Our wholesale customers splice pump, lighting and air-conditioning circuits on outside walls, and ask us for a box to do it in.
We need our own rainproof, wall-mounted, screw-cover junction box, at 20,000 a year.

1. The body is the 6 x 6 x 4 in trade size: 152.4 x 152.4 mm, 101.6 mm deep. Boxes hang in tight rows, so the whole product stays within 185 mm wide, 180 mm high and 135 mm off the wall, without a padlock.
2. It must pass the rain test of NEMA 250 Type 3R and live outdoors at -30 to 60 °C. Covers come off often, and rain protection must not depend on how carefully they are refitted. Condensation drains by itself. Water running down the wall must not collect behind the box.
3. Conduit enters from below: one 1 in (34.9 mm hole), two 3/4 in (28.2 mm) and two 1/2 in (22.2 mm), all usable at once. Unused entries stay shut under a 44 N push, but open on site with hand tools.
4. The cover and metal conduits must be bonded to one terminal for an earth wire up to 5.3 mm².
5. It carries 200 N of conduit and wire, on timber or plugged masonry, with screws up to 1/4 in.
6. A hand must get in: a clear front opening of at least 105 mm square. One screwdriver opens the box.
7. Some customers padlock it, with a 6.35 mm shackle. For the others, nothing may stick out to snag or come loose to get lost.
8. One person holds it up while marking the wall: 2.3 kg at most.
9. Works cost, coated and packed: 9 dollars at most.

We are a general enclosure maker with laser cutting, presses, brakes, welding, a coating line and an assembly bench. Moulders, foundries, machinists, gasket cutters and fastener stockists nearby supply us.

## Design

**1. What the box has to survive**

Three loads matter. Conduit and wire pull down on the floor with 200 N; with the box itself, the wall screws see 220 N. Unused entries are pushed with 44 N, possibly near the rim. Someone will also lift the box by its top edge, for which I allow 250 N. Rain comes from above and at a slant, and also runs down the wall.

**2. Steel sheet, 1.6 mm**

Moulded plastic would need a separate bonding link between conduits. Stainless sheet costs several times as much as galvanised, which the 9 dollars won't bear. I choose galvanised DX51D with polyester powder over it.

The floor sets the lower limit on thickness. Take it as a strip from front to back, loaded in the middle, with the three holes of the front row open. About 55 mm of width is left: 200 N x 100 mm / 4 = 5,000 N mm, over 55 x 1.6² / 6 = 23.5 mm³, gives 213 MPa. The side walls share the load, so the true figure is lower. At 1.2 mm the same sum gives 379 MPa. Mass sets the upper limit: 0.16 m² x 1.6 mm x 7,850 kg/m³ = 2.0 kg, and 2.0 mm sheet would make it 2.5 kg. All four formed steel pieces use the same 1.6 mm sheet.

**3. Keeping rain out without a gasket**

A flat cover on a gasket needs screws all round and even tightening each time, which is just what the brief rules out. Lapped metal doesn't care who refits it. So a hood covers the top, and the cover's top edge goes up behind the hood's 22 mm skirt, with 20 mm of lap. One screw holds the foot.

The widths build outwards. The body is 152.4 mm. The cover straddles it with 0.8 mm of play a side and is 157.2 mm wide outside. The hood's skirts stand 2.8 mm clear of the cover, which makes the hood 166 mm wide. At the sides, water has to turn round the cover's flange, 14.4 mm back along the wall, and then round the body's 16.5 mm front flange. The cover hangs 5.5 mm below the floor as a drip edge.

**4. Hood and back from one blank**

A separate hood would put a joint at the top rear edge, where water off the wall arrives. I fold the roof forward from the back instead, so that this edge is a bend. The roof rests on two pads in the body's top, 2.5 mm high. With 250 N up at the front lip, 24.5 mm ahead of the pads, the roof sees 6.1 N m; over 160 x 1.6² / 6 = 68 mm³ that is 90 MPa.

**5. A body with one seam**

Floor, walls and top are one folded band. Its seam is at the lower left corner, where the wall runs down outside a 19 mm upturn of the floor, so water sheds past it. Mitred front flanges leave an opening 119.4 mm square. Corner reliefs in the floor drain condensate.

**6. A padlock eye that hides**

A fixed staple would always stick out, and a loose one would get lost. The hasp therefore lies inside, on the floor, and swings 90° forward through a 48 x 4.8 mm slot in the front flange. Once the cover is on, its own 25.4 x 4.8 mm slot keeps the tongue from swinging back, and the tongue keeps the cover from sliding down. The 8 mm eye starts 1.9 mm in front of the cover.

The tongue then reaches 15.5 mm ahead of the body, and the cover has to pass it on the way in. The hood's skirt stands 3.3 mm ahead of the cover, so the cover can tilt about 9° with its top already in place. At 8° the slot is 20 mm out, past the tip.

A peg half sheared from the floor stops the hasp at both ends. A wave washer under the rivet head gives friction.

**7. Five entries, five holes**

All five conduits may be fitted at once, so nested knockouts would save no room. The three larger holes sit in a row at 41.3 mm centres, with the two 1/2 in holes behind. Rims are at least 7.8 mm apart, to leave room for locknuts.

Each slug hangs by three ties, 2 mm wide and 0.4 mm thick. Two ties would give it an axis to tip about. With three, no push inside the rim puts more than its own 44 N on one tie: 44 / 0.8 mm² = 55 MPa.

**8. Fixing to the wall**

Outside ears for a 15 mm washer would add 30 mm to the 162 mm height and break the 180 mm limit. Four embosses within the back's outline, on a 74 mm square, take the screws through 7.1 mm holes. They stand 3 mm proud, so water runs down behind the box.

The lower two screws clamp steel on steel. At an assumed 1 kN each and friction of 0.2 they hold 400 N against 220 N. The upper two go through cork washers. Tipping pulls each with 220 x 54 / 82 / 2 = 72 N. The cork's holes are 6.5 mm, since 5 mm would suit a No. 10 screw but be 1.35 mm too small for a 1/4 in one. Round a No. 10 screw that leaves a gap of 0.8 mm, which only the screw's head closes off from the box.

**9. Threads and the earth path**

Bare sheet gives a No. 10-32 screw only two threads. A drawn collar doubles that for the cover screw. The earth screw goes into a clinch nut behind a boss that rises 5.5 mm inwards. From the flat back, the 9.5 mm screw would hit the wall; from the boss it stops 0.6 mm short. Threads and these two screws' seats are masked from powder. So is the floor inside, 8 mm across, round the hasp's rivet. On powder alone the hasp would have no bond, and a chafed wire could make it live under the hand that padlocks it. The rivet's shoulder sits on bare zinc instead, and the wave washer presses between the rivet's head and the hasp.

**Making**

- Body: pierced, notched, tapped and folded in a die, and shut round a horn. Bends have a 1.6 mm inside radius, and the flanges are mitred.
- Back and hood: pierced, embossed and skirted in a die; roof folded on the brake. Emboss walls slope at 45°.
- Cover: progressive die, from coil slit to its flat width.
- Hasp: progressive die, then tumbled.
- Cork washers: steel-rule die.
- Bought: shoulder rivet, wave washer, clinch nut, cover screw, earth screw. The fitter supplies wall screws and wide washers.

**Assembly**

1. Spot weld the body's lap; press the clinch nut into the back.
2. Spot weld the back to the rear flanges, three welds on each, and the roof to its two pads through the front opening.
3. Mask and powder coat; coat the cover separately.
4. Rivet on the hasp with its wave washer.
5. On site: fit the earth screw, screw the box to the wall with cork at the upper holes, slide the cover up and drive its screw.

**Check against the brief**

1. Size: met. Body to trade size; 166 mm wide, 162 mm high, 113 mm off the wall, or 122 mm with the hasp out; the limits are 185, 180 and 135 mm.
2. Type 3R: to be tested. The hood's corner seams are 0.3 mm gaps, and some water can enter by the hasp slots, the lower corners and the lower two wall screws, which have no seal. At the upper two, a No. 10 screw is sealed only by its head. If water comes in by the screws, the lower two need a seal that still lets steel clamp on steel, and the upper two a cork that closes on either screw size. Refitting: there is no gasket to seat, but a cover with its screw left loose is to be tested. Outdoor life: to be tested, chiefly the cork and the hasp's cut edges, which have no powder. Draining: reliefs at the floor's corners, to be seen in the same test. Wall water: met, 3 mm gap.
3. Entries: met for size and number; locknuts to be tried together. 44 N: to be tested; the sum gives 55 MPa in a tie, but pressing the slug three quarters through the sheet may crack it. Opening by hand tools: to be tested.
4. Bonding: to be tested, cover through its one screw, conduits through their locknuts, and hasp through its rivet and wave washer. The hasp's bond hangs on light spring pressure and must pass the same test as the cover's before release. Earth wire: met for a solid 5.3 mm² one, 2.6 mm thick, which spans 4.83 + 2 x 2.6 = 10.0 mm round the screw, under a 10.5 mm head; a stranded one needs a ring lug.
5. 200 N: to be tested; the floor sum is near yield on a harsh assumption, and the wall grip depends on the plugs. The floor first needs a sum that counts the side walls and, if that stays near yield, a stiffening bead or a grade with a guaranteed yield, which DX51D lacks. 1/4 in screws: met, by 7.1 mm holes in the steel and 6.5 mm holes in the cork, with washers up to 16 mm wide.
6. Opening: met for 105 mm square, at 119.4 mm wide and 118 mm high, since the hood's skirt hangs 1.4 mm below the opening's top edge. One screwdriver: met, one screw.
7. Padlock: met, 8 mm eye for a 6.35 mm shackle. Nothing to snag: met; the hasp lies inside and the screw head stays behind the hood's front. Nothing to lose: met for the hasp, which is riveted on; missed for the cover and its screw. While the box is open, the screw can hang the cover by its upper hole, just below the opening, but on the way there both are loose. Before release, both must be held to the box. Still to be worked out are a retainer for the screw, where the cover lies flat on the flange and leaves no room, and a tether that lets the cover slide off and folds away behind it. The model has neither.
8. Mass: met, about 2.0 kg of the 2.3 kg allowed.
9. Cost: not costed. One sheet, no gasket, one cover screw and spot welds serve it. Still to be added up against the 9 dollars are sheet, bought pieces, work, coating and packing, with the dies spread over 20,000 a year.

design.py (build123d, millimetres) builds the pieces and their assembly, and ends with product, the parts list, where each made piece names the folder of its shop programs. Its other words: bodies: what moves as one, the first standing still; joins: how the copies of a body hold; joints: a tree, each at 0 in the pose drawn; after: joints that move first; holds_by: the pair that keeps a setting, or hand, or load; stops: copies that meet at the end of a range; order: each copy with the way it comes from, and how far; show: about six seconds of the product at work; stands: false if it is held, hung or bolted down; mounted: what a wall, door or bench holds; set: formed after fitting; comes_out: pulls right out; carries: the load of its use; yearly: how many are made in a year; spec: the ratings, loads, sizes and flows of such a product; turn: leaves its place by turning; tools: tool points with their payload.

FILE: design.py
"""Rainproof (Type 3R) screw-cover junction box with a swing-out padlock hasp."""
from math import cos, degrees, radians, sin, sqrt

from build123d import *


T = 1.6  # 16 gauge galvanised sheet
R = T  # inside radius of all bends
RO = R + T
THREAD_D, THREAD_PITCH = 4.83, 0.794  # No. 10-32 UNF, ASME B1.1

# Wrapper; heights count from the underside of its floor
SIDE, DEPTH = 152.4, 101.6
HALF = SIDE / 2
FRONT_FLANGE, REAR_FLANGE = 16.5, 22
REAR_STEP, REAR_STEP_L = 2, 32  # the mitre notches run out along the rear flanges
RELIEF, RELIEF_R = T, 1.5  # corner reliefs, past the bends; the lower ones drain the box
CORNER = RO + RELIEF
LAP = 19  # the floor's weld lap, inside the left wall
SCREW_Z = 8.1
COLLAR_H = 1.6  # four threads with the sheet
SWING_SLOT_L, SWING_SLOT_W, SWING_SLOT_X, SWING_SLOT_Z = 48, 4.8, -29, 9
KNOCKOUT_PITCH, KNOCKOUT_H = 41.3, 1.2
TIES, TIE_W, CRACK = 3, 2, 0.05  # each slug is sheared right round but for its ties, which keep it from tipping
KNOCKOUT_Y = 52  # the locknuts clear the hasp and each other
REAR_KNOCKOUT_X, REAR_KNOCKOUT_Y = 55, 82
CONDUIT_1_2, CONDUIT_3_4, CONDUIT_1 = 22.2, 28.2, 34.9  # NEMA 250 knockouts, by trade size in inches
KNOCKOUTS = [(0, KNOCKOUT_Y, CONDUIT_1),
             *[(side * KNOCKOUT_PITCH, KNOCKOUT_Y, CONDUIT_3_4) for side in (-1, 1)],
             *[(side * REAR_KNOCKOUT_X, REAR_KNOCKOUT_Y, CONDUIT_1_2) for side in (-1, 1)]]

# Hooded back
HOOD_W, HOOD_Z, OVERHANG, SKIRT = 166, 156.5, 6.5, 22
REST_PITCH, REST_Y, REST_TOP, REST_H = 110, 18, 14, HOOD_Z - T - SIDE  # two pads that the roof is spot welded to
ROOF_W, ROOF_D = HOOD_W - 2 * RO, OVERHANG + DEPTH + T - 2 * RO  # the flat between the bends
SEAM = 0.3
SIDE_EAR, END_EAR = RO - SEAM, R - SEAM  # past the roof's flat, the side skirts lap the front and rear ones
BACK_W = SIDE - 2 * RO
MOUNT_PITCH, MOUNT_D = 74, 7.1  # for wall screws up to 1/4 in
MOUNT_TOP, MOUNT_H, BLEND = 17.5, 3, T  # the domed embosses have 45 degree walls between their blends
EARTH_Z, EARTH_TOP, EARTH_H = HALF - MOUNT_PITCH / 2, 13, 5.5
NUT_HOLE, NUT_SHANK, NUT_D, NUT_H = 6.35, 1.4, 8.7, 2.3
NUT_BITE = 0.08

# Cover
COVER_W, COVER_FLANGE = 157.2, 16
COVER_H = 160  # pushed up against the roof, it lines up with hasp and screw
DROP = 5.5  # its drip edge hangs this far below the floor
COVER_HOLE, HANG_Z = 7.1, COVER_H - 8
SLOT_L, SLOT_W, SLOT_Z = 25.4, 4.8, 8.4

# Hasp
PIVOT_X, PIVOT_Y, PIVOT_HOLE = -19, 16.5, 5.3
HASP_W, HASP_TAIL, HASP_R = 22, 14, 5
HASP_L, JOGGLE_X, JOGGLE_H = 32, 7.5, 6.4
EYE_D, EYE_X = 8, 24  # for a 1/4 in shackle
HASP_OUT = 90
PEG_D, PEG_H, PEG_ARM = 3.2, 0.9, 8.5  # a peg, half sheared from the floor, stops the hasp stowed and swung out
PEG = (PIVOT_X + PEG_ARM * cos(radians(HASP_OUT / 2)), PIVOT_Y + PEG_ARM * sin(radians(HASP_OUT / 2)))
QUADRANT_W = 3.8  # the peg's slot in the hasp's foot
QUADRANT_ARC = HASP_OUT - degrees((QUADRANT_W - PEG_D) / PEG_ARM)

# Fasteners
SCREW_L, SCREW_HEAD_D, SCREW_HEAD_H = 12.7, 10.8, 3
SCREW_RIM_H, RECESS_D, RECESS_ROOT, RECESS_FLOOR = 0.7, 5.6, 2, 0.5
DRIVER_W, DRIVER_DEPTH = 1.2, 1.4
EARTH_SCREW_L, HEX_AF, HEX_H, HEX_WASHER_D, HEX_WASHER_T = 9.5, 7.9, 3.8, 10.5, 0.8
WAVE_D, WAVE_HOLE, WAVE_T = 10, 5.3, 0.5
SEAL_D, SEAL_HOLE, SEAL_T = 16, 6.5, 3  # the hole passes a 1/4 in screw
SEAL_FITTED = 2.5  # the kit's cork washers, squeezed at the upper wall screws
WALL_SCREW_L, WALL_SCREW_PITCH, POINT_L = 38.1, 2.1, 4  # the fitter's screws, for timber or wall plugs
WASHER_D, WASHER_HOLE, WASHER_T = 15, 5.3, 1.2  # their ISO 7093 washers span the holes and back the cork
RIVET_D, RIVET_HEAD_D, RIVET_HEAD_H, RIVET_BORE, CLINCH_D, CLINCH_H = 3.2, 9.5, 1.5, 2.2, 5.5, 1
RIVET_HOLE = 3.5  # it still passes the shank when coated
SHOULDER_D, SHOULDER_L = 5, 2.3  # the shoulder takes the setting force and leaves the hasp free

FROM_FRONT = (Align.CENTER, Align.MIN, Align.CENTER)
STANDING = (Align.CENTER, Align.CENTER, Align.MIN)
HANGING = (Align.CENTER, Align.CENTER, Align.MAX)


def folded(*middle):
    """Section of the sheet, bent along a middle line."""
    with BuildSketch() as section:
        with BuildLine():
            FilletPolyline(*middle, radius=R + T / 2)
        trace(line_width=T)
    return section.sketch


def make_wrapper():
    """Floor, walls and top in one band, with mitred flanges. Origin: middle of the floor's front edge."""
    with BuildPart() as wrapper:
        with Locations((0, 0, HALF)):
            Box(SIDE, DEPTH, SIDE, align=FROM_FRONT)
        fillet(wrapper.edges(), RO)
        offset(amount=-T, mode=Mode.SUBTRACT)
        # Front and rear openings, with the mitres
        for y, flange in ((0, FRONT_FLANGE), (DEPTH, REAR_FLANGE)):
            with BuildSketch(Plane.XZ.offset(-y)), Locations((0, HALF)):
                Rectangle(SIDE - 2 * flange, SIDE - 2 * flange)
                for angle in (-45, 45):
                    Rectangle(2 * SIDE, RELIEF * sqrt(2), rotation=angle)
            extrude(amount=RO, both=True, mode=Mode.SUBTRACT)
        edge, start = HALF - REAR_FLANGE + REAR_STEP, HALF - REAR_STEP_L
        with BuildSketch(Plane.XZ.offset(-DEPTH)), Locations((0, HALF)), PolarLocations(0, 4):
            Polygon((edge, start), (edge, edge), (start, edge), (0, edge - start), (edge - start, 0), align=None)
        extrude(amount=T, mode=Mode.SUBTRACT)
        # Corner reliefs
        with BuildPart(mode=Mode.SUBTRACT) as reliefs:
            with Locations((0, DEPTH / 2, 0), (0, DEPTH / 2, SIDE)), GridLocations(SIDE, DEPTH, 2, 2):
                Box(2 * CORNER, 2 * CORNER, 2 * CORNER)
            fillet(reliefs.edges(), RELIEF_R)
        # Seam: the left wall runs straight down, outside the floor's weld lap
        with Locations((-HALF, 0, 0)):
            Box(2 * CORNER, DEPTH, 2 * CORNER, align=FROM_FRONT, mode=Mode.SUBTRACT)
        with BuildSketch(Plane.XZ.offset(-CORNER)), Locations((T - HALF, 0)):
            add(folded((CORNER, T / 2), (T / 2, T / 2), (T / 2, LAP)))
        extrude(amount=DEPTH - 2 * CORNER, dir=(0, 1, 0))
        with BuildSketch():
            RectangleRounded(SIDE, DEPTH, RO, align=(Align.CENTER, Align.MIN))
            offset(amount=-T, mode=Mode.SUBTRACT)
            split(bisect_by=Plane.YZ.offset(RO - HALF), keep=Keep.BOTTOM)
        extrude(amount=CORNER)
        # Top: weld pads for the roof
        for z, mode in ((SIDE, Mode.ADD), (SIDE - T, Mode.SUBTRACT)):
            with Locations((0, REST_Y, z)), GridLocations(REST_PITCH, 0, 2, 1):
                Cone(REST_TOP / 2 + REST_H, REST_TOP / 2, REST_H, align=STANDING, mode=mode)
        # Lower flange: the slot that the hasp swings through, and the tapped collar
        with BuildSketch(Plane.XZ.offset(-T)):
            with Locations((0, SCREW_Z)):
                Circle((THREAD_D + T) / 2)
        extrude(amount=-COLLAR_H)
        with BuildSketch(Plane.XZ):
            with Locations((0, SCREW_Z)):
                Circle(THREAD_D / 2)
            with Locations((SWING_SLOT_X, SWING_SLOT_Z)):
                SlotOverall(SWING_SLOT_L, SWING_SLOT_W)
        extrude(amount=-T - COLLAR_H, mode=Mode.SUBTRACT)
        # Floor: knockouts, and the hasp's pivot and stop peg
        for x, y, d in KNOCKOUTS:
            for z, mode in ((0, Mode.ADD), (T, Mode.SUBTRACT)):
                with Locations((x, y, z)):
                    Cylinder(d / 2, KNOCKOUT_H, align=HANGING, mode=mode)
            with BuildSketch(), Locations((x, y)):
                Circle(d / 2 + CRACK)
                Circle(d / 2 - CRACK, mode=Mode.SUBTRACT)
                with PolarLocations(d / 2, TIES, start_angle=-90):
                    Rectangle(T, TIE_W, mode=Mode.SUBTRACT)
            extrude(amount=T, both=True, mode=Mode.SUBTRACT)
        with Locations((PIVOT_X, PIVOT_Y, T)):
            Hole(RIVET_HOLE / 2, depth=T)
        for z, mode in ((T, Mode.ADD), (0, Mode.SUBTRACT)):
            with Locations((*PEG, z)):
                Cylinder(PEG_D / 2, PEG_H, align=STANDING, mode=mode)
    return wrapper.part


def hood_skirt(length, ear):
    """A skirt, facing -y, whose bend widens by an ear at each end to close the corners. Origin: on the bend's axis."""
    with BuildPart() as skirt:
        with BuildSketch(Plane.XZ), Locations((0, R + T / 2)):
            Rectangle(length + 2 * RO, T)
        revolve(axis=Axis.X, revolution_arc=90)
        for angle in range(-15, 106, 30):
            with BuildSketch(Plane.XZ.rotated((angle, 0, 0))), Locations((0, R + T / 2)):
                Rectangle(length + 2 * ear * angle / 90, 2 * T)
        loft(mode=Mode.INTERSECT)
        with Locations((0, -R - T / 2)):
            Box(length + 2 * ear, T, SKIRT - RO, align=HANGING)
    return skirt.part


def make_hooded_back():
    """Back, roof and skirts in one blank. Origin: the back's inner face, level with the floor."""
    middle = -R - ROOF_D / 2
    with BuildPart() as back:
        with Locations((0, middle, HOOD_Z)):
            Box(ROOF_W, ROOF_D, T, align=HANGING)
        with Locations((0, middle, HOOD_Z - RO)):
            with PolarLocations(ROOF_W / 2, 2):
                add(hood_skirt(ROOF_D, SIDE_EAR), rotation=(0, 0, 90))
            with PolarLocations(ROOF_D / 2, 2, start_angle=90):
                add(hood_skirt(ROOF_W, END_EAR), rotation=(0, 0, 90))
        # The rear skirt runs on down as the back
        with Locations((0, T / 2, RO)):
            Box(BACK_W, T, HOOD_Z - SKIRT - RO, align=STANDING)
        # Four embosses hold the box off the wall
        for y, mode in ((T, Mode.ADD), (0, Mode.SUBTRACT)):
            with Locations(Plane((0, y, HALF), z_dir=(0, 1, 0))), GridLocations(MOUNT_PITCH, MOUNT_PITCH, 2, 2):
                Cone(MOUNT_TOP / 2 + MOUNT_H, MOUNT_TOP / 2, MOUNT_H, align=STANDING, mode=mode)
        # The earth boss rises inward, so that its screw ends short of the wall
        for y, mode in ((0, Mode.ADD), (T, Mode.SUBTRACT)):
            with Locations(Plane((0, y, EARTH_Z), z_dir=(0, -1, 0))):
                Cone(EARTH_TOP / 2 + EARTH_H, EARTH_TOP / 2, EARTH_H, align=STANDING, mode=mode)
        fillet(back.edges().filter_by(lambda edge: edge.is_closed and not edge.is_interior), BLEND)
        with BuildSketch(Plane.XZ):
            with Locations((0, HALF)), GridLocations(MOUNT_PITCH, MOUNT_PITCH, 2, 2):
                Circle(MOUNT_D / 2)
            with Locations((0, EARTH_Z)):
                Circle(NUT_HOLE / 2)
        extrude(amount=EARTH_H + T, both=True, mode=Mode.SUBTRACT)
    return back.part


def make_cover():
    """Origin: middle of the lower edge, on the face that lies on the flanges."""
    x = (COVER_W - T) / 2
    with BuildPart() as cover:
        with BuildSketch():
            add(folded((-x, COVER_FLANGE - T), (-x, -T / 2), (x, -T / 2), (x, COVER_FLANGE - T)))
        extrude(amount=COVER_H, dir=(0, 0, 1))
        with BuildSketch(Plane.XZ):
            with Locations((0, DROP + SCREW_Z), (0, HANG_Z)):  # the upper hole lies behind the hood's skirt
                Circle(COVER_HOLE / 2)
            with Locations((PIVOT_X, DROP + SLOT_Z)):
                Rectangle(SLOT_L, SLOT_W)
        extrude(amount=T, mode=Mode.SUBTRACT)
    return cover.part


def make_hasp():
    """Joggled tongue, pointing to -x. Origin: the pivot, under the foot."""
    with BuildPart() as hasp:
        with BuildSketch(Plane.XZ):
            with Locations((0, T / 2)):
                add(folded((HASP_TAIL, 0), (-JOGGLE_X, 0), (-JOGGLE_X, JOGGLE_H), (-HASP_L, JOGGLE_H)))
        extrude(amount=HASP_W / 2, both=True)
        corners = hasp.edges().filter_by(Axis.Z).group_by(Axis.X)
        fillet(corners[0] + corners[-1], HASP_R)
        Hole(PIVOT_HOLE / 2)
        with Locations((-EYE_X, 0)):
            Hole(EYE_D / 2)
        with BuildSketch():
            with BuildLine(mode=Mode.PRIVATE):
                quadrant = CenterArc((0, 0), PEG_ARM, -QUADRANT_ARC / 2, QUADRANT_ARC)
            SlotArc(quadrant, QUADRANT_W)
        extrude(amount=T, dir=(0, 0, 1), mode=Mode.SUBTRACT)
    return hasp.part


def make_sealing_washer():
    with BuildPart() as washer:
        Cylinder(SEAL_D / 2, SEAL_T, align=STANDING)
        Hole(SEAL_HOLE / 2)
    return washer.part


def make_wall_washer():
    with BuildPart() as washer:
        Cylinder(WASHER_D / 2, WASHER_T, align=STANDING)
        Hole(WASHER_HOLE / 2)
    return washer.part


def make_wave_washer():
    with BuildPart() as washer:
        Cylinder(WAVE_D / 2, WAVE_T, align=STANDING)
        Hole(WAVE_HOLE / 2)
    return washer.part


def make_clinch_nut():
    with BuildPart() as nut:
        Cylinder(NUT_D / 2, NUT_H, align=HANGING)
        Cylinder((NUT_HOLE + NUT_BITE) / 2, NUT_SHANK, align=STANDING)
        Hole(THREAD_D / 2)
    return nut.part


def make_rivet():
    """Semi-tubular shoulder rivet as set, its end rolled over. Origin: under the shoulder."""
    with BuildPart() as rivet:
        Cylinder(SHOULDER_D / 2, SHOULDER_L, align=STANDING)
        Cylinder(RIVET_D / 2, T, align=HANGING)
        with Locations((0, 0, SHOULDER_L)):
            Cylinder(RIVET_HEAD_D / 2, RIVET_HEAD_H, align=STANDING)
        with Locations((0, 0, -T)):
            Cylinder(CLINCH_D / 2, CLINCH_H, align=HANGING)
        rims = rivet.edges().group_by(Axis.Z)
        fillet(rims[0] + rims[-1], 0.8)
        Cylinder(RIVET_BORE / 2, T + CLINCH_H, align=HANGING, mode=Mode.SUBTRACT)
    return rivet.part


def make_truss_screw(length=SCREW_L, point=0):
    """Truss head with a combined cross recess and slot."""
    rim = (SCREW_HEAD_D / 2, SCREW_RIM_H)
    with BuildPart() as screw:
        with BuildSketch(Plane.XZ):
            with BuildLine():
                Polyline((0, SCREW_HEAD_H), (0, -length), (THREAD_D / 2, point - length), (THREAD_D / 2, 0), (SCREW_HEAD_D / 2, 0), rim)
                TangentArc((0, SCREW_HEAD_H), rim, tangent=(1, 0))
            make_face()
        revolve(axis=Axis.Z)
        for plane in (Plane.XZ, Plane.YZ):
            with BuildSketch(plane):
                Polygon((-RECESS_ROOT / 2, RECESS_FLOOR), (RECESS_ROOT / 2, RECESS_FLOOR),
                        (RECESS_D / 2, SCREW_HEAD_H), (-RECESS_D / 2, SCREW_HEAD_H), align=None)
            extrude(amount=DRIVER_W / 2, both=True, mode=Mode.SUBTRACT)
        with Locations((0, 0, SCREW_HEAD_H)):
            Box(SCREW_HEAD_D, DRIVER_W, DRIVER_DEPTH, align=HANGING, mode=Mode.SUBTRACT)
    return screw.part


def make_wall_screw():
    return make_truss_screw(WALL_SCREW_L, POINT_L)


def make_earth_screw():
    """Slotted hexagon washer head, 5/16 in across the flats."""
    with BuildPart() as screw:
        Cylinder(THREAD_D / 2, EARTH_SCREW_L, align=HANGING)
        Cylinder(HEX_WASHER_D / 2, HEX_WASHER_T, align=STANDING)
        with BuildSketch():
            RegularPolygon(HEX_AF / 2, 6, major_radius=False)
        extrude(amount=HEX_H)
        with Locations(screw.faces().sort_by(Axis.Z)[-1]):
            Box(HEX_WASHER_D, DRIVER_W, DRIVER_DEPTH, align=HANGING, mode=Mode.SUBTRACT)
    return screw.part


PIVOT = (PIVOT_X, PIVOT_Y, DROP + T)
SCREW_SEAT = (0, -T, DROP + SCREW_Z)
EARTH_SEAT = (0, DEPTH - EARTH_H, DROP + EARTH_Z)
LOWER_MOUNTS, UPPER_MOUNTS = ([(side * MOUNT_PITCH / 2, DEPTH + MOUNT_H, DROP + HALF + row * MOUNT_PITCH / 2) for side in (-1, 1)]
                              for row in (-1, 1))
# The lower wall screws clamp steel on steel and carry the box; the upper ones seal their holes
WASHER_SEATS = [(x, y - SEAL_FITTED, z) for x, y, z in UPPER_MOUNTS] + LOWER_MOUNTS

if __name__ == "__main__":
    sealing_washer, wall_washer, wall_screw = make_sealing_washer(), make_wall_washer(), make_wall_screw()
    facing = Rot(X=90)
    assembly = Compound(children=[
        Location((0, 0, DROP)) * make_wrapper(),  # Wrapper-1
        Location((0, DEPTH, DROP)) * make_hooded_back(),  # Hooded back-1
        Location((0, 0, 0)) * make_cover(),  # Cover-1
        Location(PIVOT) * make_hasp(),  # Hasp-1
        Location(PIVOT) * Pos(Z=T) * make_wave_washer(),  # Wave washer-1
        Location(PIVOT) * make_rivet(),  # Rivet-1
        Location(SCREW_SEAT) * facing * Rot(Z=20) * make_truss_screw(),  # Cover screw-1
        Location(EARTH_SEAT) * facing * Pos(Z=-T) * make_clinch_nut(),  # Clinch nut-1
        Location(EARTH_SEAT) * facing * make_earth_screw(),  # Earth screw-1
        *[Location(at) * facing * sealing_washer for at in UPPER_MOUNTS],  # Sealing washer
        *[Location(at) * facing * wall_washer for at in WASHER_SEATS],  # Wall washer
        *[Location(at) * facing * Pos(Z=WASHER_T) * wall_screw for at in WASHER_SEATS],  # Wall screw
    ])


def threads(male, start, end, pitch=THREAD_PITCH):
    return [{"male": male, "d": THREAD_D, "pitch": pitch, "from": start, "to": end}]


def bought_screw(name, length, finish, grams=3, pitch=THREAD_PITCH):
    return {"bought": name, "material": "steel", "finish": finish, "grams": grams,
            "threads": threads(True, [0, 0, 0], [0, 0, -length], pitch)}


STEEL, GREY = "galvanised steel DX51D", "#b4c0bf paint"  # the grey is polyester powder
UNSCREWED = 360 * 50
TILT, TILT_STOP, LOWERED = 8, 9.3, 150
WALL_WASHERS, WALL_SCREWS = ([f"{name}-{n}" for n in (1, 2, 3, 4)] for name in ("Wall washer", "Wall screw"))

product = {
    "name": "Rainproof outdoor screw-cover junction box, Type 3R, 6 x 6 x 4 in",
    "yearly": 20000,
    "pieces": {
        "Wrapper": {"folder": "wrapper", "material": STEEL, "finish": GREY,
                    "threads": threads(False, [0, 0, SCREW_Z], [0, T + COLLAR_H, SCREW_Z])},
        "Hooded back": {"folder": "hooded_back", "material": STEEL, "finish": GREY},
        "Cover": {"folder": "cover", "material": STEEL, "finish": GREY},
        "Hasp": {"folder": "hasp", "material": STEEL, "finish": "zinc steel"},
        "Sealing washer": {"folder": "sealing_washer", "material": "cork", "finish": "cork"},
        "Wave washer": {"bought": "DIN137 M5", "finish": "zinc steel"},
        "Rivet": {"bought": "semi-tubular shoulder rivet 1/8 in, shoulder 5 x 2.3", "material": "steel", "finish": "zinc steel",
                  "grams": 1, "set": True},
        "Clinch nut": {"bought": "self-clinching nut No. 10-32", "material": "steel", "finish": "zinc steel", "grams": 1,
                       "threads": threads(False, [0, 0, NUT_SHANK], [0, 0, -NUT_H])},
        "Cover screw": bought_screw("truss head screw No. 10-32 x 1/2 in", SCREW_L, "zinc steel"),
        "Wall screw": bought_screw("truss head wood screw No. 10 x 1 1/2 in", WALL_SCREW_L, "zinc steel", 5, -WALL_SCREW_PITCH),
        "Wall washer": {"bought": "wide washer ISO 7093, 5.3 x 15 x 1.2", "material": "steel", "finish": "zinc steel", "grams": 1.5},
        "Earth screw": bought_screw("green hexagon washer head earth screw No. 10-32 x 3/8 in", EARTH_SCREW_L, "#2e8b74 paint"),
    },
    "bodies": {"box": ["Hooded back-1"], "cover": ["Cover-1"], "hasp": ["Hasp-1"], "screw": ["Cover screw-1"]},
    # Spot welds of 6.3: three on the wrapper's lap, three on each rear flange, and one through the roof on each pad
    "joins": [["Wrapper-1", "Hooded back-1", "weld"],
              ["Clinch nut-1", "Hooded back-1", "press"],  # clinched: the sheet flows into the nut's groove
              ["Rivet-1", "Wrapper-1", "stake"]],
    "joints": [
        {"name": "screw", "type": "screw", "on": "box", "moves": "screw", "at": SCREW_SEAT, "axis": [0, -1, 0],
         "pitch": THREAD_PITCH, "range": [0, UNSCREWED], "comes_out": True},
        # Shut, the cover is clamped by its screw; with the screw out, only the fitter's hand holds it
        {"name": "cover", "type": "turn-slide", "on": "box", "moves": "cover", "at": [0, 0, COVER_H],
         "axis": [0, -sin(radians(TILT)), -cos(radians(TILT))], "about": [-1, 0, 0],
         "range": {"slide": [0, LOWERED], "turn": [0, TILT_STOP]},
         "comes_out": True, "after": {"screw": UNSCREWED}, "holds_by": "hand"},
        {"name": "hasp", "type": "hinge", "on": "box", "moves": "hasp", "at": PIVOT, "axis": [0, 0, 1], "range": [0, HASP_OUT],
         "after": {"screw": UNSCREWED, "cover.slide": LOWERED}, "holds_by": ["Wave washer-1", "Hasp-1"]},
    ],
    "stops": [{"joint": "cover.turn", "at": TILT_STOP, "between": ["Cover-1", "Hooded back-1"]},
              *[{"joint": "hasp", "at": at, "between": ["Hasp-1", "Wrapper-1"]} for at in (0, HASP_OUT)]],
    "order": [
        {"group": "back", "steps": [{"put": ["Hooded back-1"]}, {"put": ["Clinch nut-1"], "from": [0, 1, 0], "travel": 15}]},
        {"put": ["Wrapper-1"]},
        {"put": ["@back"], "path": [[0, 1, 0], [0, 0, SKIRT], [0, 120, 0]]},  # the welded box is coated next
        {"put": ["Hasp-1"], "path": [[0, 0, 30], [0, -50, 0]]},
        {"put": ["Wave washer-1"], "path": [[0, 0, 30], [0, -50, 0]]},
        {"put": ["Rivet-1"], "path": [[0, 0, 30], [0, -50, 0]]},
        {"put": ["Earth screw-1", "Sealing washer-1", "Sealing washer-2"], "from": [0, -1, 0], "travel": 120},
        {"put": WALL_WASHERS, "from": [0, -1, 0], "travel": 120},
        {"put": WALL_SCREWS, "from": [0, -1, 0], "travel": 160},
        {"put": ["Cover-1"], "path": [[0, 0, -SKIRT], [0, -30, 0]]},
        {"put": ["Cover screw-1"], "from": [0, -1, 0], "travel": 20},
    ],
    "show": [
        {"move": {"screw": UNSCREWED}, "seconds": 1},
        {"move": {"cover.turn": TILT}, "seconds": 0.4},
        {"move": {"cover.slide": LOWERED}, "seconds": 1.1},
        {"move": {"hasp": HASP_OUT}, "seconds": 1},
        {"move": {"cover.slide": 0}, "seconds": 1.1},
        {"move": {"cover.turn": 0}, "seconds": 0.4},
        {"move": {"screw": 0}, "seconds": 1},
    ],
    "carries": [{"on": ["Wrapper-1"], "newtons": 200}],  # conduit and wire
    "stands": False,
    "mounted": ["Hooded back-1", *WALL_SCREWS],
    "spec": {
        "size": [HOOD_W, OVERHANG + DEPTH + MOUNT_H - WASHER_T + WALL_SCREW_L, DROP + HOOD_Z], "grams": 2000,
        "use": "outdoor", "celsius": [-30, 60],
        "ip": "IP24",  # Type 3R: some water may enter by the hasp slot and the lower corners, and drains away
        "volts": 600, "amps": 60, "hz": 60, "ka": 10, "watts_lost": 5, "cooling": "AN",  # of the wiring that it houses
        "mates": [["Hooded back-1", f"holes {MOUNT_PITCH}"],
                  *[["Wrapper-1", f"conduit knockout {d}", [x, y, DROP], [0, 0, -1]] for x, y, d in KNOCKOUTS]],
        "swap": {"pull": [0, 0, -1], "grip": "Cover-1", "release": "screw", "live": False, "tools": True},
    },
}
